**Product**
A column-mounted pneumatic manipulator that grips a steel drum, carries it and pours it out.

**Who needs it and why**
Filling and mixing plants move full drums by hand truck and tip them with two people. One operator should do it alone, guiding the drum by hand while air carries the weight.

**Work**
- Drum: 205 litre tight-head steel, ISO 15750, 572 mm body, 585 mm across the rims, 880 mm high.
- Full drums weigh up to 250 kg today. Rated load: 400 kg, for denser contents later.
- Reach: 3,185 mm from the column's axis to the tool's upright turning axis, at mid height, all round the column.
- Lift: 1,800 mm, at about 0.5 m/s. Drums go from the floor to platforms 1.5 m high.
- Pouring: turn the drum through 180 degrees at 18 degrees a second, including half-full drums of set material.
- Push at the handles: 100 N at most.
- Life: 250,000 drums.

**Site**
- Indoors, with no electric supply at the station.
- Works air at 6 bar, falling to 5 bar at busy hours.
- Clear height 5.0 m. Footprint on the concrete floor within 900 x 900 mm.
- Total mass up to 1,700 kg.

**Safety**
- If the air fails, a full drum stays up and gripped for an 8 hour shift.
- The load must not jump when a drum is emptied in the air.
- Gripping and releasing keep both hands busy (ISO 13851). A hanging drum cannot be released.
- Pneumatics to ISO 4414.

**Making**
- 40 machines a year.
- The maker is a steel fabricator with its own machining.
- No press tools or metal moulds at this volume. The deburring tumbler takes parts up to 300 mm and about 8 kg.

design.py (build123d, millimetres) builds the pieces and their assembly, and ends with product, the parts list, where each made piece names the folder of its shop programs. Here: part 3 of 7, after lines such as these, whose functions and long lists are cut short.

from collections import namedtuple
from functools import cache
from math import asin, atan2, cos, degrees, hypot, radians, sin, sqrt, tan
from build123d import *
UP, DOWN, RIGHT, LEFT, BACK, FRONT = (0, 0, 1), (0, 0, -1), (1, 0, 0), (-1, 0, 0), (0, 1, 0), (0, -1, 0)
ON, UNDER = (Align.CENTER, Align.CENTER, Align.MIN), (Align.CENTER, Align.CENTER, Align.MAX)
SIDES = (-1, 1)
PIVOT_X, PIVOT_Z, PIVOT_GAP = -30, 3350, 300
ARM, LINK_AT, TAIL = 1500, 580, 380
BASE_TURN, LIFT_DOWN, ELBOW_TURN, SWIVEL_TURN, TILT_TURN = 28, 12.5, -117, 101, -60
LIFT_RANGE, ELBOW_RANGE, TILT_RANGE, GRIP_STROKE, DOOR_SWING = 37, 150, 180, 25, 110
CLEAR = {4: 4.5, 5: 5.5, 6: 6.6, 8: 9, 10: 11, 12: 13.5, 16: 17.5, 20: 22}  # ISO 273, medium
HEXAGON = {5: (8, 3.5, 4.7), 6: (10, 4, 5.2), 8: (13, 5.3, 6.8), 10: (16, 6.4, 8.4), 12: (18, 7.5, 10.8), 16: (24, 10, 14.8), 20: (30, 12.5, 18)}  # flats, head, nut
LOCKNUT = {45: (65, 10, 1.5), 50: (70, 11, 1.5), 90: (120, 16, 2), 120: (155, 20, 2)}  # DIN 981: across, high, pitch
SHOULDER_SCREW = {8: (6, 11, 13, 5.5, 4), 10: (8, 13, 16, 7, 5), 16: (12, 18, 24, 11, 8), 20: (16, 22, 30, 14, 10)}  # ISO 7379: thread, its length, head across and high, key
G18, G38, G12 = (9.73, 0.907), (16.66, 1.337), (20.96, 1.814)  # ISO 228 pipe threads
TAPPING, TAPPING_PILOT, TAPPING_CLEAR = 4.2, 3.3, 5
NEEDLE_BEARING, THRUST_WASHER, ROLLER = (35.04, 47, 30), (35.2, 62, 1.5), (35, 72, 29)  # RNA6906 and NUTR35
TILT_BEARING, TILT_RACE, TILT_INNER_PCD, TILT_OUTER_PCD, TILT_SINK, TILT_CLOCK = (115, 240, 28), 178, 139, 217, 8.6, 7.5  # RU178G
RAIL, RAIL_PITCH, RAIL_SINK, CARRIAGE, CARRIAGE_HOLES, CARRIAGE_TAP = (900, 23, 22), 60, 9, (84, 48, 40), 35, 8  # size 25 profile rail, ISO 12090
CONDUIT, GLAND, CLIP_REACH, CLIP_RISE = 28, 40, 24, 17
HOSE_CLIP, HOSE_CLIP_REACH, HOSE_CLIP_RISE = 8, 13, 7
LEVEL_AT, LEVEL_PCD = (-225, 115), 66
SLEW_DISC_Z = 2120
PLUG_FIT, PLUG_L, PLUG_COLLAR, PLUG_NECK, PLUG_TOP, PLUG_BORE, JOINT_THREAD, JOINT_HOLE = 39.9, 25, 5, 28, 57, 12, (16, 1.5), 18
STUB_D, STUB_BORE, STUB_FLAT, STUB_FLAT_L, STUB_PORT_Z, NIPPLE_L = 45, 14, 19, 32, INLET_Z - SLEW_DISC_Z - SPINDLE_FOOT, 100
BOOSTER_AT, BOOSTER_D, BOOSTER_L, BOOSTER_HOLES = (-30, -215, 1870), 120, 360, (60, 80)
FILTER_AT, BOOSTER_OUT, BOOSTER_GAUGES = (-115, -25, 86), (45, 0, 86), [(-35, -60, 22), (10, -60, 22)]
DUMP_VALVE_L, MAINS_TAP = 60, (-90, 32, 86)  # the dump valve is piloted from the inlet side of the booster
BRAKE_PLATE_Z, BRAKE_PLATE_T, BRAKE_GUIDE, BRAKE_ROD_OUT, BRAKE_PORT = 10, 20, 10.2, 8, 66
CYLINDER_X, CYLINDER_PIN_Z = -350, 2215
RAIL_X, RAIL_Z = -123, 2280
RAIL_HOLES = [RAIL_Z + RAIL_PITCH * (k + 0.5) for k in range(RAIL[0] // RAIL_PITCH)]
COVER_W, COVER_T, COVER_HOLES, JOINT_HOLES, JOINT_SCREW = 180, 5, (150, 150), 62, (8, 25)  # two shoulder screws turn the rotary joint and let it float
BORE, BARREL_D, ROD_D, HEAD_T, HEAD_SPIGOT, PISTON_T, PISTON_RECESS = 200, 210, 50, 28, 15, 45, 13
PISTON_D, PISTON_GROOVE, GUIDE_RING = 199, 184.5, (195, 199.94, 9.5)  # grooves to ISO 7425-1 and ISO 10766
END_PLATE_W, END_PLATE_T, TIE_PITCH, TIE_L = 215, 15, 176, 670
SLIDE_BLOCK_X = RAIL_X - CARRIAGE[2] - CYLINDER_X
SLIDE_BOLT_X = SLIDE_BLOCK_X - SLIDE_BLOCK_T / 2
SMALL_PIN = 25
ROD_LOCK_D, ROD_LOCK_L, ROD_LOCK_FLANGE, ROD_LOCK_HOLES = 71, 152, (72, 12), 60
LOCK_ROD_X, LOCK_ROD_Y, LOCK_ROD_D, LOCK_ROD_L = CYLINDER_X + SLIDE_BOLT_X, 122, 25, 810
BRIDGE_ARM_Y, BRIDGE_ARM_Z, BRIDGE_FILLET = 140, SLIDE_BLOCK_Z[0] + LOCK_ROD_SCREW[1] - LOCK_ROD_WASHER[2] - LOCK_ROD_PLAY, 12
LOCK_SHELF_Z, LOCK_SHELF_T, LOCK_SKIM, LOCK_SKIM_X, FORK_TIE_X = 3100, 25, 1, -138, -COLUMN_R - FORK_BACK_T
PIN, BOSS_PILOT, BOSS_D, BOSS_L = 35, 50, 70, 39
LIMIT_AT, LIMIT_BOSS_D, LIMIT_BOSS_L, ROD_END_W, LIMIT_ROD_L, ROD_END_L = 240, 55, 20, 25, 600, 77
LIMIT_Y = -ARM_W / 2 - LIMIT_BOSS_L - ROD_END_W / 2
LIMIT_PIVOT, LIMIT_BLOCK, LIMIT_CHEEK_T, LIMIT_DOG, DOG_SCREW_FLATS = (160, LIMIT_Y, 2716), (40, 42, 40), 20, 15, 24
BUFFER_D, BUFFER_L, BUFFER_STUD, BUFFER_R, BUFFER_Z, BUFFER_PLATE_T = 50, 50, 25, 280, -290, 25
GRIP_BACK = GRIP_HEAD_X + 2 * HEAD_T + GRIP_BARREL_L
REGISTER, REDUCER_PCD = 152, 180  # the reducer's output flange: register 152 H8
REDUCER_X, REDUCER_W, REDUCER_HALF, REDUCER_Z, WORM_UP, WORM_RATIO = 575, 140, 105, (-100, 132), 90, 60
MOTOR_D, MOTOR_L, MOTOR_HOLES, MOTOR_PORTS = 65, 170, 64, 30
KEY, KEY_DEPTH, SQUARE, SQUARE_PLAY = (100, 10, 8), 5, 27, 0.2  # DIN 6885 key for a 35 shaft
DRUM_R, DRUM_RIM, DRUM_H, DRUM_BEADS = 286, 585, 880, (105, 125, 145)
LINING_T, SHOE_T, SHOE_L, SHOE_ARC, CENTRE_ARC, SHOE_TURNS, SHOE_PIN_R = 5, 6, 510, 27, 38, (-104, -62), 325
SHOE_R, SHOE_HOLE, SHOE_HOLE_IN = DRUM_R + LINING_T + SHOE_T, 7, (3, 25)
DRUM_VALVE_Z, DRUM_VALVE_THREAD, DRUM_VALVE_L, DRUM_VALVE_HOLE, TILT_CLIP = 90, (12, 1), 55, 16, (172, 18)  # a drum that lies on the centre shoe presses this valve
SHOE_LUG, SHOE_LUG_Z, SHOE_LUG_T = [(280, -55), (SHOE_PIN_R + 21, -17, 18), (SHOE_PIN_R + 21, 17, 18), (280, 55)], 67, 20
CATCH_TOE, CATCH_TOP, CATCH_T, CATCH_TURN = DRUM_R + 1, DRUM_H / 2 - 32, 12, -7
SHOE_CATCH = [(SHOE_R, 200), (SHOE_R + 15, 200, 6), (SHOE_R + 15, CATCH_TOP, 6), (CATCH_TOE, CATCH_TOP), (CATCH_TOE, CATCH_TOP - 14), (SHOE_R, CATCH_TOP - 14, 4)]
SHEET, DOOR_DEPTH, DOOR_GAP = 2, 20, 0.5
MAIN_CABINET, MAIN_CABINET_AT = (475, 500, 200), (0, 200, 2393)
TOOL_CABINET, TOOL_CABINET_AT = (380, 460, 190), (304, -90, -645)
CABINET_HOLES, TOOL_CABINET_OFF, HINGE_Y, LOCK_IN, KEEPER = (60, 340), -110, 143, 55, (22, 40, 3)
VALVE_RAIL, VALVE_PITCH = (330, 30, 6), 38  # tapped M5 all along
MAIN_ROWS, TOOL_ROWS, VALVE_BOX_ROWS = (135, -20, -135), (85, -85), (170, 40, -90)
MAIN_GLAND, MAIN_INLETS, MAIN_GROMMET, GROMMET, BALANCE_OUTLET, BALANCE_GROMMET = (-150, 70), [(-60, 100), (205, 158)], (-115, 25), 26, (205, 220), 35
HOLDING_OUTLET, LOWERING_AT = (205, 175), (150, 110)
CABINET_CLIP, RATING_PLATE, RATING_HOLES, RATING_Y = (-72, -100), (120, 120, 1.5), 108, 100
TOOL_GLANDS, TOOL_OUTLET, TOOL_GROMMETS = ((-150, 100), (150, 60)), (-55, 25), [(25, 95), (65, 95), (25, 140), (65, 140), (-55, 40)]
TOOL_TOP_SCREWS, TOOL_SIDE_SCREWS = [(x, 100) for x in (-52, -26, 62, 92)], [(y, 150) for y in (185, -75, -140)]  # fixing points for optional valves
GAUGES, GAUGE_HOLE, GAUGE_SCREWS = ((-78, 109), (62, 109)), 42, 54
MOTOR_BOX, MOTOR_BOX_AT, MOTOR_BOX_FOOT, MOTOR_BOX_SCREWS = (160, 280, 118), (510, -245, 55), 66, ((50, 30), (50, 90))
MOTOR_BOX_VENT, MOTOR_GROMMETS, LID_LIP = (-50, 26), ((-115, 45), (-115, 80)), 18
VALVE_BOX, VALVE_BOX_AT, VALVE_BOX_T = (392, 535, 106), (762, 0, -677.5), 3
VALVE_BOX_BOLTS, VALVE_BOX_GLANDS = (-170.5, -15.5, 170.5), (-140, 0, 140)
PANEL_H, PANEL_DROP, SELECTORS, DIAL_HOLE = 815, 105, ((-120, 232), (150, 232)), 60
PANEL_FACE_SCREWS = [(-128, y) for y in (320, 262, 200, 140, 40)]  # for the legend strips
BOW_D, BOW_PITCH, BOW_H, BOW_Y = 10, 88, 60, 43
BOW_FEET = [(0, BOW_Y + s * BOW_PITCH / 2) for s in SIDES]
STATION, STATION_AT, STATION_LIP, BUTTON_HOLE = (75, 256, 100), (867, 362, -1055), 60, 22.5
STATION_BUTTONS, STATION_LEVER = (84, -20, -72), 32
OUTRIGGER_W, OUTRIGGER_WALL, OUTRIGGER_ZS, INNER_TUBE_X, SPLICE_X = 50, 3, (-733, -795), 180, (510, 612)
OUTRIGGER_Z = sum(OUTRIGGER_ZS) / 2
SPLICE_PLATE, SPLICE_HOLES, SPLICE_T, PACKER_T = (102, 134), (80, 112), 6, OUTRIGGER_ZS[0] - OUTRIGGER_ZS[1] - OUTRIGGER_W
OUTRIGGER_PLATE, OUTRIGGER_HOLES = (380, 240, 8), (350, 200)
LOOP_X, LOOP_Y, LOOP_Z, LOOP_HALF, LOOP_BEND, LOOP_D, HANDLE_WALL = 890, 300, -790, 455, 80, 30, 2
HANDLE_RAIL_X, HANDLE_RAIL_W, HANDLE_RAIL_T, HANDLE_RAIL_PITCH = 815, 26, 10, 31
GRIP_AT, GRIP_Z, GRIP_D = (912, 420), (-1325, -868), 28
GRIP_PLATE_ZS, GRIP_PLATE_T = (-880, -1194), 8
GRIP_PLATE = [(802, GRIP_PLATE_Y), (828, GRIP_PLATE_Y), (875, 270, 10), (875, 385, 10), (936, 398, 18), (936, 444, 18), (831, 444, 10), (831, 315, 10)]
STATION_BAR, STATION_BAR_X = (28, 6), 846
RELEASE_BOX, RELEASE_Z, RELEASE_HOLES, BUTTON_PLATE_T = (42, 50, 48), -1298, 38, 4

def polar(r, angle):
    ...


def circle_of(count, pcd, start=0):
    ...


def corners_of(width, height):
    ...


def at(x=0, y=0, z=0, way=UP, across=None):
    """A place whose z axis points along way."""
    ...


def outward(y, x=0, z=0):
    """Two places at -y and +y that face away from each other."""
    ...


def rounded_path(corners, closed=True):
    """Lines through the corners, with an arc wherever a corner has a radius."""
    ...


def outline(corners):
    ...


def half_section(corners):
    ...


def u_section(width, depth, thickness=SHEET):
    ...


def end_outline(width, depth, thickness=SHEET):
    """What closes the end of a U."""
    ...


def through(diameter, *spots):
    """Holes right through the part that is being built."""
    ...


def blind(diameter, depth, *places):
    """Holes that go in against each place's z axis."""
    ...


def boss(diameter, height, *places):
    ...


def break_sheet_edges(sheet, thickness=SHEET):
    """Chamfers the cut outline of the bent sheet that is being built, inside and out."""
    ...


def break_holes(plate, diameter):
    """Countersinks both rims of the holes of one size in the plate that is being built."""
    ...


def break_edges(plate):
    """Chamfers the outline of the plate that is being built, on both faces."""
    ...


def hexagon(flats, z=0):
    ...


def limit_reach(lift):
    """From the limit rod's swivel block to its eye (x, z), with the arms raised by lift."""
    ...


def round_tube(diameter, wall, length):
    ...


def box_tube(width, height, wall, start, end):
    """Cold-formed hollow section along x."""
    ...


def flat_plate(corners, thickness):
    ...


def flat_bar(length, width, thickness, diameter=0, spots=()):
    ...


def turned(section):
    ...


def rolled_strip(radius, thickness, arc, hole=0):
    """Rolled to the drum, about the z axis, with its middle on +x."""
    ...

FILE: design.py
def make_jaw_shoe():
    return rolled_strip(DRUM_R + LINING_T, SHOE_T, SHOE_ARC, SHOE_HOLE)


DRUM_VALVE_SEAT = at(SHOE_R, 0, DRUM_VALVE_Z, RIGHT)


def make_centre_shoe():
    with BuildPart() as shoe:
        add(rolled_strip(DRUM_R + LINING_T, SHOE_T, CENTRE_ARC, SHOE_HOLE))
        through(DRUM_VALVE_THREAD[0], DRUM_VALVE_SEAT)
    return shoe.part


def make_jaw_lining():
    return rolled_strip(DRUM_R, LINING_T, SHOE_ARC)


def make_centre_lining():
    with BuildPart() as lining:
        add(rolled_strip(DRUM_R, LINING_T, CENTRE_ARC))
        through(DRUM_VALVE_HOLE, DRUM_VALVE_SEAT)
    return lining.part


def make_shoe_catch():
    return flat_plate(SHOE_CATCH, CATCH_T)


def make_shoe_lug():
    with BuildPart() as lug:
        extrude(outline(SHOE_LUG), SHOE_LUG_T)
        through(2 * SHOE_R)
        through(SMALL_PIN + 0.2, (SHOE_PIN_R, 0))
    return lug.part


# ---- Cabinets and boxes

def cabinet_shell(size, offset, *grommets):
    width, height, depth = size
    with BuildPart() as shell:
        extrude(u_section(width, depth - DOOR_DEPTH), height / 2, both=True)
        break_sheet_edges(shell)
        through(CLEAR[8], *[(offset + x, y) for x, y in corners_of(*CABINET_HOLES)])
        for diameter, spot in grommets:
            through(diameter, spot)
    return shell.part


def box_end(width, depth, glands=(), grommets=(), thickness=SHEET):
    with BuildPart() as end:
        extrude(end_outline(width, depth, thickness), thickness)
        break_sheet_edges(end, thickness)
        if glands:
            through(GLAND + 0.5, *glands)
        if grommets:
            through(GROMMET, *grommets)
    return end.part


def door_pan(size):
    """A pan with four flanges and relieved corners. Its y axis points down in the cabinet."""
    width, height, _ = size
    with BuildPart() as door:
        extrude(u_section(width, DOOR_DEPTH - DOOR_GAP), height / 2 - 2.5 * SHEET, both=True)
        extrude(Rot(0, 0, 90) * u_section(height, DOOR_DEPTH - DOOR_GAP), width / 2 - 2.5 * SHEET, both=True)
        break_sheet_edges(door)
        through(19.5, (width / 2 - LOCK_IN, 0))
    return door.part


def lid_screws(size, depth):
    """Where the four screws of a lid cross the flanges of a box."""
    return [at(0, s * (size[1] / 2 - 20), depth, RIGHT) for s in SIDES]


def lid(size, lip):
    with BuildPart() as cover:
        extrude(u_section(size[0] + 2 * SHEET, lip + 2 * SHEET), size[1] / 2, both=True)
        through(TAPPING_CLEAR, *lid_screws(size, lip - 2))
    return cover.part


def make_main_cabinet_shell():
    return cabinet_shell(MAIN_CABINET, 0, (GROMMET, MAIN_GROMMET), (GROMMET, HOLDING_OUTLET), (BALANCE_GROMMET, BALANCE_OUTLET), (CLEAR[6], (CABINET_CLIP[0] - HOSE_CLIP_REACH, CABINET_CLIP[1])))


def make_main_cabinet_top():
    return box_end(MAIN_CABINET[0], MAIN_CABINET[2] - DOOR_DEPTH, [MAIN_GLAND], MAIN_INLETS)


def make_main_cabinet_floor():
    with BuildPart() as floor:
        add(box_end(MAIN_CABINET[0], MAIN_CABINET[2] - DOOR_DEPTH, grommets=[(0, 90)]))  # exhaust and drain
        through(BUTTON_HOLE, LOWERING_AT)
    return floor.part


def make_main_cabinet_door():
    with BuildPart() as door:
        add(door_pan(MAIN_CABINET))
        through(TAPPING_PILOT, *[(x, y - RATING_Y) for x, y in corners_of(RATING_HOLES, RATING_HOLES)])
    return door.part


def make_rating_plate():
    with BuildPart() as plate:
        with BuildSketch():
            RectangleRounded(*RATING_PLATE[:2], 6)
        extrude(amount=RATING_PLATE[2])
        through(TAPPING_CLEAR, *corners_of(RATING_HOLES, RATING_HOLES))
    return plate.part


def make_tool_cabinet_shell():
    with BuildPart() as shell:
        add(cabinet_shell(TOOL_CABINET, TOOL_CABINET_OFF))
        blind(TAPPING_PILOT, 2 * SHEET, *[at(TOOL_CABINET[0] / 2, *p, RIGHT) for p in TOOL_SIDE_SCREWS])
    return shell.part


def make_tool_cabinet_top():
    with BuildPart() as top:
        add(box_end(TOOL_CABINET[0], TOOL_CABINET[2] - DOOR_DEPTH, TOOL_GLANDS[:1], [TOOL_OUTLET]))
        through(TAPPING_PILOT, *TOOL_TOP_SCREWS)
    return top.part


def make_tool_cabinet_floor():
    return box_end(TOOL_CABINET[0], TOOL_CABINET[2] - DOOR_DEPTH, TOOL_GLANDS[1:], TOOL_GROMMETS)


def make_tool_cabinet_door():
    with BuildPart() as door:
        add(door_pan(TOOL_CABINET))
        through(GAUGE_HOLE, *[(x, -y) for x, y in GAUGES])
        through(TAPPING_PILOT, *[(x + s * GAUGE_SCREWS / 2, -y) for x, y in GAUGES for s in SIDES])
    return door.part


def make_lock_keeper():
    return flat_bar(*KEEPER)


def make_valve_rail():
    return flat_bar(*VALVE_RAIL, 5, [(k * VALVE_PITCH, 0) for k in range(-4, 5)])


def make_cabinet_stiffener():
    return flat_bar(*VALVE_RAIL, CLEAR[8], [(offset + s * CABINET_HOLES[0] / 2, 0) for offset in (0, TOOL_CABINET_OFF) for s in SIDES])


def make_motor_box_shell():
    with BuildPart() as shell:
        extrude(u_section(MOTOR_BOX[0], MOTOR_BOX[2]), MOTOR_BOX[1] / 2, both=True)
        blind(GROMMET, 2 * SHEET, *[at(MOTOR_BOX[0] / 2, *p, RIGHT) for p in MOTOR_GROMMETS])
        through(TAPPING_PILOT, *lid_screws(MOTOR_BOX, MOTOR_BOX[2] - LID_LIP + 6))
    return shell.part


def make_motor_box_end():
    return box_end(MOTOR_BOX[0], MOTOR_BOX[2], grommets=[MOTOR_BOX_VENT])


def make_motor_box_foot():
    with BuildPart() as foot:
        extrude(end_outline(MOTOR_BOX[0], MOTOR_BOX[2]), 2 * SHEET)
        split(bisect_by=Plane.YZ.offset(MOTOR_BOX[0] / 2 - MOTOR_BOX_FOOT), keep=Keep.TOP)
        through(CLEAR[8], *MOTOR_BOX_SCREWS)
    return foot.part


def make_motor_box_lid():
    return lid(MOTOR_BOX, LID_LIP)


OUTRIGGER_SPOTS = [(x, OUTRIGGER_Z - VALVE_BOX_AT[2] + y) for x, y in corners_of(*OUTRIGGER_HOLES)]


def make_valve_box_shell():
    with BuildPart() as shell:
        extrude(u_section(VALVE_BOX[0], VALVE_BOX[2], VALVE_BOX_T), VALVE_BOX[1] / 2, both=True)
        break_sheet_edges(shell, VALVE_BOX_T)
        through(CLEAR[8], *OUTRIGGER_SPOTS)
        through(CLEAR[8], *[at(0, y, HANDLE_RAIL_X - VALVE_BOX_AT[0], RIGHT) for y in VALVE_BOX_BOLTS])
        through(CLEAR[5], *lid_screws(VALVE_BOX, VALVE_BOX[2] - LID_LIP + 6))
    return shell.part


def make_valve_box_top():
    return box_end(VALVE_BOX[0], VALVE_BOX[2], [(x, 36) for x in VALVE_BOX_GLANDS[::2]], thickness=VALVE_BOX_T)


def make_valve_box_floor():
    return box_end(VALVE_BOX[0], VALVE_BOX[2], [(x, 36) for x in VALVE_BOX_GLANDS], thickness=VALVE_BOX_T)


def make_control_panel():
    with BuildPart() as panel:
        extrude(u_section(VALVE_BOX[0] + 2 * SHEET, LID_LIP + 2 * SHEET), PANEL_H / 2, both=True)
        break_sheet_edges(panel)
        through(CLEAR[5], *[Pos(0, PANEL_DROP) * p for p in lid_screws(VALVE_BOX, LID_LIP - 2)])
        through(BUTTON_HOLE, *SELECTORS)
        through(CLEAR[5], *BOW_FEET)
        through(TAPPING_PILOT, *PANEL_FACE_SCREWS)
        through(DIAL_HOLE, (0, PANEL_DROP + VALVE_BOX_ROWS[0]))  # for the balance dial
    return panel.part


def make_station_shell():
    with BuildPart() as shell:
        extrude(u_section(STATION[0], STATION[2] - STATION_LIP + 16), STATION[1] / 2, both=True)
        through(BUTTON_HOLE, *[(0, y) for y in (*STATION_BUTTONS, STATION_LEVER)])
        through(TAPPING_PILOT, *lid_screws(STATION, STATION[2] - STATION_LIP + 6))
    return shell.part


def make_station_top():
    return box_end(STATION[0], STATION[2])


def make_station_floor():
    return box_end(STATION[0], STATION[2], [(0, 65)])


def make_station_lid():
    return lid(STATION, STATION_LIP)


# ---- Handles

def make_inner_outrigger():
    return box_tube(OUTRIGGER_W, OUTRIGGER_W, OUTRIGGER_WALL, 0, SPLICE_X[1] - INNER_TUBE_X)


def make_outer_outrigger():
    return box_tube(OUTRIGGER_W, OUTRIGGER_W, OUTRIGGER_WALL, 0, VALVE_BOX_AT[0] - OUTRIGGER_PLATE[2] - SPLICE_X[0])


def make_splice_plate():
    return flat_bar(*SPLICE_PLATE, SPLICE_T, CLEAR[8], corners_of(*SPLICE_HOLES))


def make_splice_packer():
    return flat_bar(*SPLICE_PLATE, PACKER_T, CLEAR[8], corners_of(*SPLICE_HOLES))


def make_outrigger_plate():
    with BuildPart() as plate:
        Box(*OUTRIGGER_PLATE, align=ON)
        break_edges(plate)
        through(8, *corners_of(*OUTRIGGER_HOLES))
    return plate.part


def make_handle_loop():
    """Half of the loop."""
    path = rounded_path([(LOOP_Y, 0), (LOOP_Y, LOOP_HALF, LOOP_BEND), (-LOOP_Y, LOOP_HALF, LOOP_BEND), (-LOOP_Y, 0)], closed=False)
    with BuildPart() as loop:
        with BuildSketch(Plane((LOOP_Y, 0, 0), z_dir=BACK)):
            Circle(LOOP_D / 2)
            Circle(LOOP_D / 2 - HANDLE_WALL, mode=Mode.SUBTRACT)
        sweep(path=path)
    return loop.part


def make_handle_rail():
    half, tip = HANDLE_RAIL_W / 2, LOOP_X - LOOP_D / 2 - HANDLE_RAIL_X
    end = [(half, LOOP_HALF - half, 36), (tip, LOOP_HALF - half), (tip, LOOP_HALF + half), (-half, LOOP_HALF + half, 62)]
    with BuildPart() as rail:
        extrude(outline(end + [(x, -y, *r) for x, y, *r in end[::-1]]), HANDLE_RAIL_T)
        break_edges(rail)
        through(CLEAR[8], *[(0, VALVE_BOX_AT[2] - LOOP_Z + VALVE_BOX_BOLTS[1] + k * HANDLE_RAIL_PITCH) for k in range(-14, 10)])  # height settings
        break_holes(rail, CLEAR[8])
    return rail.part


def make_side_grip():
    return round_tube(GRIP_D, HANDLE_WALL, GRIP_Z[1] - GRIP_Z[0])


def make_button_plate():
    return flat_bar(RELEASE_BOX[1] + 2, RELEASE_BOX[2], BUTTON_PLATE_T, CLEAR[5], circle_of(2, RELEASE_HOLES))


def make_grip_plate():
    with BuildPart() as plate:
        extrude(outline(GRIP_PLATE), GRIP_PLATE_T)
        through(GRIP_D + 0.4, GRIP_AT)
    return plate.part


def make_station_bar():
    return flat_bar(STATION_BAR[0], GRIP_PLATE_ZS[0] - GRIP_PLATE_ZS[1] - GRIP_PLATE_T, STATION_BAR[1])


# ---- Standard parts

@cache
def make_hex_bolt(size, length):
    with BuildPart() as bolt:
        extrude(hexagon(HEXAGON[size][0]), HEXAGON[size][1])
        Cylinder(size / 2, length, align=UNDER)
    return bolt.part


@cache
def make_cap_screw(size, length):
    head, key = {5: (8.5, 4), 6: (10, 5), 8: (13, 6)}[size]
    with BuildPart() as screw:
        boss(head, size)
        Cylinder(size / 2, length, align=UNDER)
        extrude(hexagon(key, size / 2), size, mode=Mode.SUBTRACT)
    return screw.part


@cache
def make_button_screw(size, length):
    head, height, key = {4: (7.6, 2.2, 2.5), 10: (17.5, 5.5, 6)}[size]
    with BuildPart() as screw:
        boss(head, height)
        fillet(screw.edges().sort_by(Axis.Z)[-1], 0.85 * height)
        Cylinder(size / 2, length, align=UNDER)
        extrude(hexagon(key, height / 2), height, mode=Mode.SUBTRACT)
    return screw.part


@cache
def make_tapping_screw():
    return turned([(0, -9.5), (0.8, -9.5), (TAPPING, -6.1), (TAPPING, 0), (8, 0), (8, 3.4, 1.4), (0, 3.4)])


@cache
def make_hex_nut(size, flats=0, height=0):
    with BuildPart() as nut:
        extrude(hexagon(flats or HEXAGON[size][0]), height or HEXAGON[size][2])
        through(size)
    return nut.part


@cache
def make_ring(bore, outside, height):
    """A washer, bush, sleeve or plain bearing ring."""
    return round_tube(outside, (outside - bore) / 2, height)


@cache
def make_stud(size, length):
    return turned([(0, -length), (size, -length, 0.6), (size, 0, 0.6), (0, 0)])


@cache
def make_locknut(size):
    outside, height, _ = LOCKNUT[size]
    with BuildPart() as nut:
        boss(outside, height)
        through(size)
        with PolarLocations(outside / 2, 4):
            Box(6, 7, height, align=ON, mode=Mode.SUBTRACT)
    return nut.part


@cache
def make_o_ring(bore, cord):
    with BuildPart() as ring:
        Torus((bore + cord) / 2, cord / 2)
    return ring.part


@cache
def make_lip_seal(bore, outside, height, squeeze=0):
    """Its lips open toward +z, and each stands proud by squeeze."""
    lip = (outside - bore) / 4
    return turned([(bore + 1, 0), (outside, 0), (outside + 2 * squeeze, height), (outside - lip, height), (outside - lip, height / 2), (bore + 1.5 * lip, height / 2), (bore + lip, height),
                   (bore - 2 * squeeze, height), (bore - 2 * squeeze, height - 2)])


@cache
def make_piston_seal():
    """A folded web springs its lip lightly against the bore."""
    lip = BORE + 1.8
    return turned([(PISTON_GROOVE, -1), (187, -3), (189, -3), (192, 0.5), (195, -3), (198, -3), (lip, -1), (lip, 1), (198, 3), (196, 3), (195, 0.5), (192, 3), (189, 0.5), (188, 3), (187, 3), (PISTON_GROOVE, 1)])


@cache
def make_guide_ring():
    with BuildPart() as strip:
        add(make_ring(*GUIDE_RING))
        Box(BORE, 3, BORE, align=(Align.MIN, Align.CENTER, Align.CENTER), mode=Mode.SUBTRACT)
    return strip.part


def raceways(bearing):
    """Diameters of a taper roller bearing's inner and outer raceway at height z."""
    bore, outside, total, _, _ = bearing
    middle, roller = (bore + outside) / 2, (outside - bore) / 4
    return (lambda z: middle - roller + 2 * tan(radians(12)) * (z - total / 2)), (lambda z: middle + roller + 2 * tan(radians(16)) * (z - total / 2))


@cache
def make_taper_cup(bearing):
    """The outer ring, with its back on z = 0."""
    _, outer = raceways(bearing)
    return turned([(outer(0) + 0.1, 0), (bearing[1], 0, 1.5), (bearing[1], bearing[4]), (outer(bearing[4]) + 0.1, bearing[4])])


@cache
def make_taper_cone(bearing):
    """The inner ring with its set of rollers, with its back on z = T."""
    bore, _, total, width, _ = bearing
    inner, outer = raceways(bearing)
    low, high = total - 0.85 * width, total - 0.25 * width
    with BuildPart() as cone:
        revolve(half_section([(inner(low), low), (outer(low), low), (outer(high), high), (inner(high), high)]), Axis.Z)
        with PolarLocations(outer(high) / 2, 20):  # the gaps between the rollers
            Box(outer(high) - bore, bore / 20, total, align=ON, mode=Mode.SUBTRACT)
        revolve(half_section([(bore, total - width), (inner(low) + 2, total - width), (inner(high) + 4, total), (bore, total, 2.5 if bore > 100 else 1.5)]), Axis.Z)
    return cone.part


def slewing_ring(inside, outside, pcd, clock, way):
    with BuildPart() as ring:
        boss(outside, TILT_BEARING[2])
        through(inside)
        through(CLEAR[8], *circle_of(12, pcd, clock))
        blind(14, TILT_SINK, *[at(*p, TILT_BEARING[2] * (way == UP), way) for p in circle_of(12, pcd, clock)])
    return ring.part


def make_tilt_bearing_outer():
    return slewing_ring(TILT_RACE + 0.1, TILT_BEARING[1], TILT_OUTER_PCD, TILT_CLOCK, DOWN)


def make_tilt_bearing_inner():
    return slewing_ring(TILT_BEARING[0], TILT_RACE, TILT_INNER_PCD, 0, UP)


@cache
def make_roller_inner():
    bore, _, width = ROLLER
    return turned([(bore, 0), (56, 0), (56, 2), (48, 2), (48, width - 2), (56, width - 2), (56, width), (bore, width)])


@cache
def make_roller_outer():
    _, outside, width = ROLLER
    return turned([(57, 0.5), (outside, 0.5, 1), (outside, width - 0.5, 1), (57, width - 0.5), (57, width - 2.1), (48.06, width - 2.1), (48.06, 2.1), (57, 2.1)])


def rail_section(play=0):
    half, high = RAIL[1] / 2 + play, RAIL[2] + play
    side = [(half, 0), (half, 7), (half - 3, 10 - play), (half - 3, 13 - play), (half, 16 - play), (half, high)]
    return Plane.YZ * outline(side + [(-y, z) for y, z in side[::-1]])


def make_guide_rail():
    holes = [at(z - RAIL_Z, 0, RAIL[2]) for z in RAIL_HOLES]
    with BuildPart() as rail:
        extrude(rail_section(), RAIL[0], dir=RIGHT)
        through(7, *holes)
        blind(11, RAIL_SINK, *holes)
    return rail.part


@cache
def make_carriage():
    length, width, _ = CARRIAGE
    with BuildPart() as block:
        with Locations((0, 0, CARRIAGE[2])):
            Box(length, width, CARRIAGE[2] - 10, align=UNDER)
        extrude(rail_section(0.05), length, both=True, mode=Mode.SUBTRACT)
        blind(6, CARRIAGE_TAP, *[at(*p, CARRIAGE[2]) for p in corners_of(CARRIAGE_HOLES, CARRIAGE_HOLES)])
    return block.part


def make_rod_end():
    with BuildPart() as eye:
        Cylinder(25, 18, rotation=(90, 0, 0))
        boss(27.5, ROD_END_L - 19, (0, 0, -ROD_END_L))
        extrude(hexagon(30, -ROD_END_L), 10)
        blind(20, 33, at(z=-ROD_END_L, way=DOWN))
        Sphere(17.5, mode=Mode.SUBTRACT)
    return eye.part


def make_rod_end_ball():
    with BuildPart() as ball:
        Sphere(17.46)
        Box(40, ROD_END_W, 40, mode=Mode.INTERSECT)
        through(20, at(way=BACK))
    return ball.part


@cache
def make_shoulder_screw(shoulder, length):
    """Its shoulder ends on z = 0."""
    size, threaded, head, height, key = SHOULDER_SCREW[shoulder]
    with BuildPart() as screw:
        boss(shoulder - 0.03, length)
        boss(head, height, (0, 0, length))
        Cylinder(size / 2, threaded, align=UNDER)
        extrude(hexagon(key, length + height / 2), height, mode=Mode.SUBTRACT)
    return screw.part


@cache
def make_dog_screw():
    """DIN 561, M20 x 30."""
    with BuildPart() as screw:
        extrude(hexagon(DOG_SCREW_FLATS), 14)
        Cylinder(10, 20, align=UNDER)
        Cylinder(LIMIT_DOG / 2, 30, align=UNDER)
    return screw.part


@cache
def make_buffer():
    return turned([(0, -BUFFER_STUD), (10, -BUFFER_STUD, 0.6), (10, 0), (BUFFER_D, 0), (BUFFER_D, BUFFER_L, 5), (0, BUFFER_L)])


def make_parallel_key():
    with BuildPart() as key:
        with BuildSketch():
            SlotOverall(*KEY[:2])
        extrude(amount=KEY[2])
    return key.part


def make_circlip():
    with BuildPart() as clip:
        add(make_ring(33, 41, 1.5))
        with Locations((18, 0, 0)):
            Box(10, 4, 4, mode=Mode.SUBTRACT)
    return clip.part


@cache
def make_anchor_cap():
    return turned([(20, 0), (28, 0), (28, 48), (60, 50), (60, 55), (30, 60), (0, 60), (0, 52), (20, 52)])


def make_spirit_level():
    with BuildPart() as level:
        add(turned([(0, 0), (85, 0), (85, 8, 2), (44, 8), (40, 20, 3), (0, 21)]))
        through(CLEAR[5], *circle_of(3, LEVEL_PCD))
    return level.part


@cache
def make_tube_plug():
    ribs = GRIP_D - 2 * HANDLE_WALL + 0.1
    return turned([(0, -12), (ribs, -12, 1), (ribs, 0), (GRIP_D, 0), (GRIP_D, 4, 2), (0, 4)])


def make_drum():
    """A tight-head drum to ISO 15750, with its two bungs."""
    top, skin = DRUM_H / 2, 2 * DRUM_R
    beads = [p for z in DRUM_BEADS for p in ((skin, z - 8), (skin - 5, z), (skin, z + 8))]
    outside = [*beads, (skin, top - 12), (DRUM_RIM, top - 12, 3), (DRUM_RIM, top, 3), (skin - 6, top, 2), (skin - 10, top - 18), (0, top - 18)]
    inside = [*[(d - 2.4, z) for d, z in beads], (skin - 2.4, top - 19.2), (0, top - 19.2)]
    with BuildPart() as drum:
        for half, mode in ((outside, Mode.ADD), (inside, Mode.SUBTRACT)):
            revolve(half_section([(d, -z, *edge) for d, z, *edge in half[::-1]] + half), Axis.Z, mode=mode)
        boss(70, 12, (0, -215, top - 18.5))
        boss(36, 12, (0, 215, top - 18.5))
        blind(24, 20, at(0, 215, top - 6))
    return drum.part


# ---- Bought units

def pilot_elbow(place):
    """A 4 mm push-in elbow on the side of a unit."""
    with Locations(place):
        Box(14, 14, 14, align=UNDER)
    collets((place, SIGNAL))


def make_booster():
    with BuildPart() as booster:
        Cylinder(BOOSTER_D / 2 - 3, BOOSTER_L, rotation=(0, 90, 0))
        with BuildSketch(*[Plane.YZ.offset(s * (BOOSTER_L / 2 - 8)) for s in SIDES]):  # end covers
            RectangleRounded(BOOSTER_D - 2, BOOSTER_D - 2, 36)
        extrude(amount=9, both=True)
        boss(8, BOOSTER_L + 12, *[at(-BOOSTER_L / 2 - 6, y, z, RIGHT) for y, z in corners_of(88, 88)])  # tie rods
        Box(110, BOOSTER_D, BOOSTER_D)
        with Locations((BOOSTER_OUT[0], 0, 50)):  # valve block
            Box(180, 50, 58, align=(Align.MAX, Align.CENTER, Align.MIN))
        pilot_elbow(at(*MAINS_TAP, RIGHT))
        boss(46, 48, at(-12, -BOOSTER_D / 2, -28, FRONT))  # pressure knob
        blind(8, 16, *[at(*p, -BOOSTER_D / 2, DOWN) for p in corners_of(*BOOSTER_HOLES)])
        blind(G12[0], 14, at(*FILTER_AT, FRONT))
        blind(G38[0], 12, at(*BOOSTER_OUT, RIGHT))
        blind(G18[0], 10, *[at(*p, FRONT) for p in BOOSTER_GAUGES])
    return booster.part


DUMP_PILOT = at(MAINS_TAP[1], 0, DUMP_VALVE_L / 2, DOWN)


def make_dump_valve():
    with BuildPart() as valve:
        Cylinder(G38[0] / 2, 9, align=UNDER)
        extrude(hexagon(22), 12)
        with Locations((0, 0, DUMP_VALVE_L)):
            Box(50, 44, DUMP_VALVE_L - 12, align=UNDER)
        pilot_elbow(DUMP_PILOT)
        through(10)
        blind(G38[0], 12, at(z=DUMP_VALVE_L))
    return valve.part


def make_feed_nipple():
    with BuildPart() as nipple:
        Cylinder(G38[0] / 2, 9, align=UNDER)
        boss(20, NIPPLE_L)
        extrude(hexagon(27, NIPPLE_L - 15), 15)
        through(10)
        blind(G38[0], 12, at(z=NIPPLE_L))
    return nipple.part


def make_port_plug():
    with BuildPart() as plug:
        Cylinder(G18[0] / 2, 8, align=UNDER)
        extrude(hexagon(5, -4), 4, mode=Mode.SUBTRACT)
    return plug.part


FILTER_OUT, PIPE_THREAD, PIPE_DEPTH = 72, 10, 14


def make_air_filter():
    with BuildPart() as unit:
        boss(G12[0], 12, at(way=BACK))
        boss(28, FILTER_OUT, at(way=FRONT))
        with Locations((0, -FILTER_OUT, 0)):
            Box(64, 64, 36)
            add(turned([(0, -168), (16, -168, 2), (16, -138), (58, -138, 10), (58, 0), (0, 0)]))  # bowl and drain
        boss(34, 40, at(0, -FILTER_OUT, -92, FRONT))  # sight glass
        blind(G12[0], PIPE_DEPTH, at(-32, -FILTER_OUT, 0, LEFT))
    return unit.part


@cache
def make_small_gauge():
    return turned([(0, -8), (G18[0], -8), (G18[0], 0), (14, 0), (14, 8), (42, 8, 2), (42, 30, 1), (37, 30), (37, 28), (0, 28)])


@cache
def make_panel_gauge():
    with BuildPart() as gauge:
        revolve(half_section([(0, -34), (12, -34), (12, -22), (41, -22), (41, 0), (64, 0), (64, 3), (45, 3), (45, 16, 1), (39, 16), (39, 12), (0, 12)]), Axis.Z)
        through(4.5, *circle_of(2, GAUGE_SCREWS))
    return gauge.part


@cache
def make_gauge_dial():
    with BuildPart() as dial:
        boss(39, 2)
        with Locations((0, 0, 2)):
            with PolarLocations(16, 11, -45, 297):
                Box(4, 0.8, 0.6, mode=Mode.SUBTRACT)
            Box(1.5, 26, 1, rotation=(0, 0, 25), align=ON)  # the hand
    return dial.part


FITTING_L, ELBOW_RISE, ELBOW_LEG, CHECK_PORT = 22, 20, 60, (34, 0, 32)


@cache
def make_fitting(thread, hose):
    with BuildPart() as fitting:
        Cylinder(thread / 2, 7, align=UNDER)
        extrude(hexagon(round(thread) + 3), 8)
        boss(hose + 4, FITTING_L)
        through(hose - 4)
    return fitting.part


@cache
def make_hose_elbow():
    """A G3/8 banjo, with its leg along +x. Its bolt is tightened at the outer end."""
    with BuildPart() as elbow:
        Cylinder(G38[0] / 2, 9, align=UNDER)
        boss(23, 32)
        extrude(hexagon(22, 32), 8)
        boss(19, ELBOW_LEG, at(z=ELBOW_RISE, way=RIGHT))
        blind(9, ELBOW_RISE + 11, at(z=-9, way=DOWN))
        blind(8, ELBOW_LEG, at(ELBOW_LEG, 0, ELBOW_RISE, RIGHT))
    return elbow.part


PIPE_OUTLET, PIPE_BORE, BURST_VALVE_L, SHUT_OFF_L, TAIL_L = at(24, 0, 22, RIGHT), 15, 55, 55, 36


def pipe_nipple(flats):
    """A G1/2 thread under its hexagon."""
    Cylinder(G12[0] / 2, PIPE_THREAD, align=UNDER)
    extrude(hexagon(flats), 8)


@cache
def make_pipe_elbow():
    with BuildPart() as elbow:
        pipe_nipple(24)
        with Locations((0, 0, 8)):
            Box(27, 27, 28, align=ON)
        boss(26, 24, PIPE_OUTLET * at(way=DOWN))
        blind(PIPE_BORE, 38, at(z=-PIPE_THREAD, way=DOWN))
        blind(PIPE_BORE - 1, 24, PIPE_OUTLET)
        blind(G12[0], PIPE_DEPTH, PIPE_OUTLET)
    return elbow.part


HOLDING_PILOT, HOLDING_BLEED = (at(14, 6 * s, 45, RIGHT) for s in SIDES)

def make_holding_valve():
    """A G1/2 banjo; its bolt is tightened at the outer end."""
    with BuildPart() as valve:
        Cylinder(G12[0] / 2, PIPE_THREAD, align=UNDER)
        Box(28, 28, 52, align=ON)
        extrude(hexagon(24, 52), 10)
        boss(26, 24, PIPE_OUTLET * at(way=DOWN))
        collets((HOLDING_PILOT, SIGNAL), (HOLDING_BLEED, SIGNAL))
        blind(PIPE_BORE, 38, at(z=-PIPE_THREAD, way=DOWN))
        blind(PIPE_BORE - 1, 24, PIPE_OUTLET)
        blind(G12[0], PIPE_DEPTH, PIPE_OUTLET)
    return valve.part


def make_hose_burst_valve():
    with BuildPart() as valve:
        pipe_nipple(27)
        boss(26, BURST_VALVE_L)
        through(PIPE_BORE)
        blind(G12[0], PIPE_DEPTH, at(z=BURST_VALVE_L))
    return valve.part


def make_shut_off_valve():
    with BuildPart() as valve:
        pipe_nipple(27)
        boss(26, SHUT_OFF_L)
        revolve(half_section([(0, 16), (42, 16, 1), (42, 22, 1), (35, 22), (35, 46, 1), (0, 46)]), Axis.Z)  # the sleeve
        through(PIPE_BORE)
        blind(G12[0], PIPE_DEPTH, at(z=SHUT_OFF_L))
    return valve.part


@cache
def make_hose_tail(hose, bore):
    with BuildPart() as tail:
        pipe_nipple(24)
        boss(hose + 4, TAIL_L)  # the crimped ferrule
        through(bore)
    return tail.part


def make_silencer():
    return turned([(9, -9), (G38[0], -9), (G38[0], 0), (24, 0, 1), (24, 52, 3), (0, 52), (0, 46), (9, 46)])


def make_check_valve():
    """A G3/8 banjo; its bolt is tightened at the outer end."""
    with BuildPart() as valve:
        Cylinder(G38[0] / 2, 9, align=UNDER)
        boss(24, 52)
        extrude(hexagon(22, 52), 8)
        boss(16, CHECK_PORT[0], at(z=CHECK_PORT[2], way=RIGHT))
        blind(8, 44, at(z=-9, way=DOWN))
        blind(6, CHECK_PORT[0], at(*CHECK_PORT, RIGHT))
    return valve.part


JOINT_RISE, JOINT_PORT = 16, (24, 0, 42)


def make_rotary_joint_stem():
    with BuildPart() as stem:
        Cylinder(JOINT_THREAD[0] / 2, 12, align=UNDER)
        extrude(hexagon(24), JOINT_RISE - 2)
        boss(18, JOINT_RISE + 30)
        boss(32, 9, (0, 0, JOINT_RISE + 6))  # the ball bearing that carries the body
        through(9)
    return stem.part


def make_rotary_joint_body():
    with BuildPart() as body:
        boss(78, 5)
        boss(48, 58)
        through(JOINT_SCREW[0] + 0.5, *circle_of(2, JOINT_HOLES, 90))
        blind(18.1, 48, at(way=DOWN))
        blind(32.1, 9.1, at(z=15.05))
        blind(G38[0], 18, at(*JOINT_PORT, RIGHT))
    return body.part


@cache
def make_brake_cylinder(size):
    side, length = size.side, size.length
    with BuildPart() as body:
        for z, width, height in ((0, side, 16), (16, side - 2, length - 32), (length - 16, side, 16)):  # cap, barrel, cap
            with BuildSketch(Plane.XY.offset(z)):
                RectangleRounded(width, width, 7.5)
            extrude(amount=height)
        through(CLEAR[size.screw], *corners_of(size.holes, size.holes))
        blind(size.rod + 0.2, 50, at(way=DOWN))
        blind(G18[0], 8, at(0, side / 2, BRAKE_PORT, BACK))
    return body.part


@cache
def make_brake_rod(size):
    return turned([(size.thread, 0), (size.rod, 0, 0.5), (size.rod, BRAKE_ROD_OUT + 50), (0, BRAKE_ROD_OUT + 50), (0, 16), (size.thread, 16)])


REDUCER_FACE = GRIP_BACK + END_PLATE_T - REDUCER_X
REDUCER_BOX_HOLES = [(-REDUCER_HALF, MOTOR_BOX_AT[2] - x, MOTOR_BOX_AT[0] + z - REDUCER_X) for x, z in MOTOR_BOX_SCREWS]
REDUCER_MOTOR_HOLES = [(-REDUCER_HALF, WORM_UP + y, z) for y, z in corners_of(MOTOR_HOLES, MOTOR_HOLES)]


def make_reducer_case():
    """The output axis is z; the worm lies along x, above it."""
    with BuildPart() as case:
        with BuildSketch():
            with Locations((0, sum(REDUCER_Z) / 2)):
                RectangleRounded(2 * REDUCER_HALF, REDUCER_Z[1] - REDUCER_Z[0], 4)
        extrude(amount=REDUCER_W / 2 - 6, both=True)
        boss(140, REDUCER_W / 2 - 1 - REDUCER_FACE, (0, 0, REDUCER_FACE))
        boss(210, 13, (0, 0, REDUCER_FACE))
        boss(14, 5, *[(*p, REDUCER_W / 2 - 6) for p in circle_of(8, 165, 22.5)])  # screws of the side cover
        blind(CLEAR[10], 13, *[at(*p, REDUCER_FACE, DOWN) for p in circle_of(4, REDUCER_PCD, 45)])
        blind(REGISTER, 5, at(z=REDUCER_FACE, way=DOWN))
        blind(120, -REDUCER_FACE - REDUCER_W / 2 + 1, at(z=REDUCER_FACE, way=DOWN))
        through(50.1)
        blind(90, 21, at(z=REDUCER_W / 2))
        Cylinder(75, 32.2, mode=Mode.SUBTRACT)
        blind(36.2, 195, at(-REDUCER_HALF, WORM_UP, 0, LEFT))
        blind(6, 14, *[at(*p, LEFT) for p in REDUCER_MOTOR_HOLES])
        blind(8, 16, *[at(*p, LEFT) for p in REDUCER_BOX_HOLES])
    return case.part


def make_reducer_wheel():
    with BuildPart() as wheel:
        Cylinder(25, REDUCER_W)
        Cylinder(71.5, 32)
        boss(80, 7, (0, 0, REDUCER_W / 2 - 19))  # the torque limiter's disc springs and ring nut
        add(Pos(0, 0, REDUCER_W / 2 - 12) * make_locknut(50))
        through(PIN)
        Box(KEY[1], PIN / 2 + 3.3, REDUCER_W, align=(Align.CENTER, Align.MIN, Align.CENTER), mode=Mode.SUBTRACT)
    return wheel.part


def keyed_stub(length, mode):
    """The motor's 14 shaft with its 5 key, below z = 0."""
    Cylinder(7, length, align=UNDER, mode=mode)
    Box(5, 9, length, align=(Align.CENTER, Align.MIN, Align.MAX), mode=mode)


def make_reducer_worm():
    with BuildPart() as worm:
        boss(36, 194, (0, 0, -194.5))
        keyed_stub(34, Mode.SUBTRACT)
    return worm.part


def make_air_motor():
    with BuildPart() as motor:
        with BuildSketch():
            RectangleRounded(80, 80, 8)
        extrude(amount=10)
        revolve(half_section([(0, 0), (MOTOR_D, 0), (MOTOR_D, 70), (MOTOR_D - 7, 70), (MOTOR_D - 7, MOTOR_L, 2), (0, MOTOR_L)]), Axis.Z)
        through(CLEAR[6], *corners_of(MOTOR_HOLES, MOTOR_HOLES))
        blind(20.1, 120, at(way=DOWN))
        blind(G18[0], 9, *[at(*p, MOTOR_L) for p in circle_of(2, MOTOR_PORTS, 90)])
    return motor.part


def make_air_motor_shaft():
    with BuildPart() as shaft:
        boss(20, 119.8)
        keyed_stub(30, Mode.ADD)
    return shaft.part


Valve = namedtuple("Valve", "body foot ports")  # foot: between its two screws; ports: the place and the hose of each, by name
COLLET_L, PORT_PITCH, SIGNAL = 9, 14, 4
TOP, UNDERSIDE, FACE = 1, -1, 0


def block_valve(height=44, **ports):
    """Ports are (x, side, hose)."""
    return Valve((56, 50, height), 2 * VALVE_PITCH, {name: (at(x, 25 * side, 32, (0, side, 0)) if side else at(x, 0, height), hose) for name, (x, side, hose) in ports.items()})


def signal_valve(body, *rows):
    """Its ports stand in rows on its face."""
    return Valve(body, VALVE_PITCH * (1 + body[0] // 30), {name: (at(PORT_PITCH * (i - row.count(" ") / 2), PORT_PITCH * ((len(rows) - 1) / 2 - j), body[2]), SIGNAL)
                                                           for j, row in enumerate(rows) for i, name in enumerate(row.split())})


VALVE_KINDS = {
    "Inlet manifold": block_valve(inlet=(-8, TOP, 12), relay=(10, UNDERSIDE, 12), reservoir=(-18, UNDERSIDE, 6), tool=(-14, FACE, 8), monitor=(14, FACE, SIGNAL)),
    "Relay valve": block_valve(60, inlet=(-4, UNDERSIDE, 12), outlet=(0, FACE, 19)),
    "Reservoir": block_valve(inlet=(18, UNDERSIDE, 6), outlet=(20, TOP, 6), lowering=(-4, UNDERSIDE, SIGNAL)),
    "Brake valve": block_valve(inlet=(14, UNDERSIDE, 6), slew=(-6, UNDERSIDE, 8), elbow=(-18, TOP, 8), pilot=(14, FACE, SIGNAL), free=(16, TOP, SIGNAL)),
    "Load sensor": signal_valve((24, 46, 40), "outlet", "inlet", "pilot"),
    "Pilot monitor": signal_valve((26, 36, 30), "pilot relay", "inlet outlet"),
    "Bleed valve": signal_valve((26, 46, 30), "pilot link", "inlet sensor", "outlet"),
    "Start timer": signal_valve((22, 50, 40), "free", "holding", "inlet"),
    "Free timer": signal_valve((22, 50, 40), "inlet", "outlet", "pilot"),
    "Shuttle valve": signal_valve((16, 44, 22), "a", "outlet", "b"),
    "Manifold": block_valve(inlet=(-14, TOP, 8), drum=(-20, UNDERSIDE, SIGNAL), tilt=(0, UNDERSIDE, 8), grip=(18, UNDERSIDE, 8), gauge=(-14, FACE, SIGNAL), handle=(14, FACE, SIGNAL)),
    "Pressure regulator": block_valve(inlet=(-18, UNDERSIDE, 8), outlet=(4, UNDERSIDE, 8), gauge=(-14, TOP, SIGNAL)),
    "Threshold valve": block_valve(inlet=(20, UNDERSIDE, SIGNAL), pilot=(18, TOP, SIGNAL), outlet=(14, FACE, SIGNAL)),
    "Grip valve": block_valve(inlet=(16, TOP, 8), close=(-14, UNDERSIDE, 8), closed=(-18, TOP, SIGNAL), open=(14, UNDERSIDE, 12), check=(0, UNDERSIDE, SIGNAL), grip=(-14, FACE, SIGNAL), release=(14, FACE, SIGNAL)),
    "Tilt valve": block_valve(inlet=(16, TOP, 8), a=(-14, UNDERSIDE, 8), b=(14, UNDERSIDE, 8), tip=(-14, FACE, SIGNAL), back=(14, FACE, SIGNAL)),
    "Distributor": signal_valve((56, 46, 20), "valve selector regulator", "grip1 lock1 lock2 grip2", "free1 inlet free2"),
    "Two-hand control": signal_valve((24, 60, 40), "a", "outlet", "b"),
    "Release timer": signal_valve((22, 60, 40), "outlet", "inlet", "unload", "pilot"),
    "Lock valve": signal_valve((26, 74, 26), "signal inlet", "lock1 lock2", "free1 free2", "lever1 lever2", "release1 release2"),
    "Load valve": signal_valve((26, 46, 26), "full empty", "load outlet", "unload"),
    "Swivel reservoir": signal_valve((24, 46, 36), "outlet", "inlet"),
    "Precision regulator": signal_valve((26, 34, 30), "inlet", "outlet"),
    "Balance dial regulator": block_valve(inlet=(-14, UNDERSIDE, SIGNAL), gripped=(0, UNDERSIDE, SIGNAL), outlet=(14, UNDERSIDE, SIGNAL))}


def collets(*ports):
    """Push-in fittings with their release rings."""
    for place, hose in ports:
        boss(hose + 5, COLLET_L - 2, place)
        boss(hose + 3, COLLET_L, place)


@cache
def make_valve(kind, on_face=(), on_side=(), side=TOP):
    """A valve on its foot. A turned knob, button, bonnet or bottle may stand on its face, or on its top or underside."""
    (width, length, height), foot, ports = VALVE_KINDS[kind]
    with BuildPart() as valve:
        Box(foot + 14, VALVE_RAIL[1], 5, align=ON)
        Box(width, length, height, align=ON)
        through(CLEAR[5], *circle_of(2, foot))
        collets(*ports.values())
        for steps, place in ((on_face, at(z=height)), (on_side, at(0, side * length / 2, height - 12, (0, side, 0)))):
            if steps:
                add(place * turned([(0, 0), *steps, (0, steps[-1][1])]))
    return valve.part


BONNET, SMALL_KNOB = ((48, 0), (30, 36), (30, 46)), ((10, 0), (10, 4), (16, 4), (16, 16, 1))
KNOB, DIAL_KNOB = (*BONNET, (36, 46), (36, 68, 2)), (*BONNET, (56, 46), (56, 86, 2))
BOTTLE, SMALL_BOTTLE = ((24, 0), (24, 4), (66, 4, 8), (66, 136, 8)), ((20, 0), (20, 4), (44, 4, 4), (44, 80, 4))
RELAY_PILOT, VOLUME_INLET = at(0, 25, 32, BACK), at(-31, 0, 60, LEFT)


def make_relay_valve():
    with BuildPart() as relay:
        add(make_valve("Relay valve"))
        blind(G18[0], 10, RELAY_PILOT)
    return relay.part


def make_pilot_volume():
    with BuildPart() as volume:
        Cylinder(G18[0] / 2, 7, align=UNDER)
        extrude(hexagon(17), 10)
        revolve(half_section([(0, 10), (62, 10, 6), (62, 86, 6), (0, 86)]), Axis.Z)
        boss(12, 4, VOLUME_INLET * at(way=DOWN))
        collets((VOLUME_INLET, SIGNAL))
    return volume.part


ROD_LOCK_SIGNAL, ROD_LOCK_INLET = (at(7 * s, 38, 40, BACK) for s in SIDES)


def make_lift_brake():
    with BuildPart() as lock:
        with BuildSketch():
            RectangleRounded(ROD_LOCK_FLANGE[0], ROD_LOCK_FLANGE[0], 6)
        extrude(amount=ROD_LOCK_FLANGE[1])
        revolve(half_section([(0, 0), (ROD_LOCK_D, 0), (ROD_LOCK_D, ROD_LOCK_L, 3), (0, ROD_LOCK_L)]), Axis.Z)
        boss(12, 8, *[place * at(way=DOWN) for place in (ROD_LOCK_SIGNAL, ROD_LOCK_INLET)])
        collets((ROD_LOCK_SIGNAL, SIGNAL), (ROD_LOCK_INLET, SIGNAL))
        through(LOCK_ROD_D + 0.1)
        through(CLEAR[6], *corners_of(ROD_LOCK_HOLES, ROD_LOCK_HOLES))
    return lock.part


DRUM_VALVE_PORTS = [at(6 * s, 0, DRUM_VALVE_L) for s in SIDES]


def make_drum_valve():
    """z = 0 is the back of the shoe. Its plunger stands 18 proud of the lining, to reach the skin between a drum's rolling hoops; it is drawn pressed in, just clear of the drum"""
    nose, tip, size = -SHOE_T - 1, 0.3 - SHOE_T - LINING_T, DRUM_VALVE_THREAD[0]
    with BuildPart() as valve:
        revolve(half_section([(0, tip), (6, tip, 1), (6, nose), (size, nose), (size, 12), (24, 12, 1), (24, DRUM_VALVE_L, 1), (0, DRUM_VALVE_L)]), Axis.Z)
        collets(*[(place, SIGNAL) for place in DRUM_VALVE_PORTS])
    return valve.part


PANEL_VALVE = (30, 40, 36)


def panel_ports(count):
    return [at(0, PORT_PITCH * (k - (count - 1) / 2), -PANEL_VALVE[2], DOWN) for k in range(count)]


@cache
def make_panel_valve(ports, lever=0):
    """A 22 mm operator on its air valve, put in from behind the panel, whose back is z = 0."""
    with BuildPart() as valve:
        Box(*PANEL_VALVE, align=UNDER)
        boss(22, 13)
        boss(18, 16)
        collets(*[(place, SIGNAL) for place in panel_ports(ports)])
        if lever:
            revolve(half_section([(0, 16), (18, 16), (8, 16 + lever / 2), (14, 16 + lever, 3), (0, 16 + lever)]), Axis.Z)
    return valve.part


LOWERING_PORTS = dict(zip(("inlet", "outlet", "bleed"), panel_ports(3)))
RELEASE_PORTS, RELEASE_FITTING_L = [at(RELEASE_BOX[1] / 2, 8 * s, 16, RIGHT) for s in SIDES], 25


@cache
def make_release_box():
    with BuildPart() as box:
        Box(RELEASE_BOX[1], RELEASE_BOX[2], RELEASE_BOX[0], align=ON)
        fillet(box.edges().filter_by(Axis.Z), 4)
        boss(24, 12, (0, 0, RELEASE_BOX[0]))
        boss(10, RELEASE_FITTING_L, *RELEASE_PORTS)
        blind(5, 10, *[at(*p, 0, DOWN) for p in circle_of(2, RELEASE_HOLES)])
    return box.part


BOW_ENDS = [at(s * BOW_PITCH / 2, way=DOWN) for s in SIDES]


def make_bow_handle():
    half, top = BOW_PITCH / 2, BOW_H - BOW_D / 2
    with BuildPart() as handle:
        with BuildSketch(Plane((half, 0, 0))):
            Circle(BOW_D / 2)
        sweep(path=Plane.XZ * rounded_path([(half, 0), (half, top, 17), (-half, top, 17), (-half, 0)], closed=False))
        blind(5, 12, *BOW_ENDS)
    return handle.part


GLAND_H = 42


@cache
def make_gland():
    with BuildPart() as gland:
        Cylinder(GLAND / 2, 12, align=UNDER)
        extrude(hexagon(46), 8)
        boss(42, GLAND_H)
        through(CONDUIT + 0.5)
    return gland.part


@cache
def make_grommet(hole=GROMMET):
    bore = hole - 10
    return turned([(bore, -3), (hole + 4, -3, 1), (hole + 4, 0), (hole, 0), (hole, SHEET), (hole + 4, SHEET), (hole + 4, SHEET + 3, 1), (bore, SHEET + 3)])


def make_blind_grommet():
    with BuildPart() as grommet:
        add(make_grommet())
        boss(GROMMET, 2, (0, 0, -3))
    return grommet.part


def p_clip(bore, rise, reach):
    with BuildPart() as clip:
        with Locations(at(z=rise, way=RIGHT)):
            Cylinder(rise, 15)
        Box(15, reach + 8, 2, align=(Align.CENTER, Align.MAX, Align.MIN))
        through(bore, at(z=rise, way=RIGHT))
        through(6.4, (0, -reach))
    return clip.part


def make_conduit_clip():
    return p_clip(CONDUIT, CLIP_RISE, CLIP_REACH)


def make_hose_clip():
    return p_clip(HOSE_CLIP, HOSE_CLIP_RISE, HOSE_CLIP_REACH)


@cache
def make_hinge_fixed():
    """The axis is y. The wedge stops the door."""
    with BuildPart() as leaf:
        boss(11, 20, at(way=FRONT))
        boss(6, 22, at(way=BACK))
        boss(9, 2, at(y=20.2, way=BACK))
        Box(6, 20, 18, align=(Align.MIN, Align.MAX, Align.MAX))
        extrude(Plane.XZ * outline([polar(7, 90 + DOOR_SWING), polar(14, 90 + DOOR_SWING), (0, -18), (0, -7)]), 20, both=True)
    return leaf.part


@cache
def make_hinge_moving():
    with BuildPart() as leaf:
        boss(11, 20, at(way=BACK))
        Box(6, 20, 15, align=(Align.MIN, Align.MIN, Align.MIN))
        through(6.1, at(way=BACK))
    return leaf.part


@cache
def make_lock_body():
    return turned([(12.1, -21), (26, -21), (26, 0), (19, 0), (19, 9), (12.1, 9)])


@cache
def make_lock_cam():
    with BuildPart() as cam:
        boss(12, 36, (0, 0, -24))
        boss(16, 3, (0, 0, 9.1))
        with Locations((18, 0, -21.1)):
            Box(56, 18, 3, align=UNDER)
        with Locations((0, 0, 12)):  # the key
            Box(2.5, 18, 24, align=ON)
    return cam.part


# ---- Where the links stand

BASE = Rot(0, 0, BASE_TURN)
SLEW = Pos(0, 0, SLEW_DISC_Z)
BOOSTER = Pos(BOOSTER_AT)
UPPER, LOWER = (Pos(PIVOT_X, 0, z) * Rot(0, LIFT_DOWN, 0) for z in (PIVOT_Z, PIVOT_Z - PIVOT_GAP))
FORK, LINK, HEAD, ROLLERS = (Pos((UPPER * Pos(x, 0, 0)).position) for x in (0, LINK_AT, ARM, -TAIL))
SLIDE = Pos(CYLINDER_X, 0, ROLLERS.position.Z)
GUIDE = at(RAIL_X, 0, 0, LEFT, UP)
BRIDGE, LOCK_ROD_FOOT = SLIDE * at(SLIDE_BLOCK_X, way=LEFT), SLIDE * Pos(SLIDE_BOLT_X, LOCK_ROD_Y, BRIDGE_ARM_Z)
LIFT_BRAKES = [at(LOCK_ROD_X, LOCK_ROD_Y, LOCK_SHELF_Z + LOCK_SKIM, DOWN, LEFT), at(LOCK_ROD_X, LOCK_ROD_Y, LOCK_SHELF_Z + LOCK_SHELF_T - LOCK_SKIM)]  # against falling, against rising
LIMIT = Pos((LOWER * Pos(LIMIT_AT, LIMIT_Y, 0)).position) * Rot(0, degrees(atan2(*limit_reach(-LIFT_DOWN))), 0)
LIMIT_NEAR, LIMIT_FAR = (hypot(*limit_reach(s * LIFT_RANGE)) + s * LIMIT_BLOCK[2] / 2 for s in SIDES)
LIMIT_PIVOTS = [Pos(LIMIT_PIVOT) * p for p in outward(LIMIT_BLOCK[1] / 2 + 1 + LIMIT_CHEEK_T)]
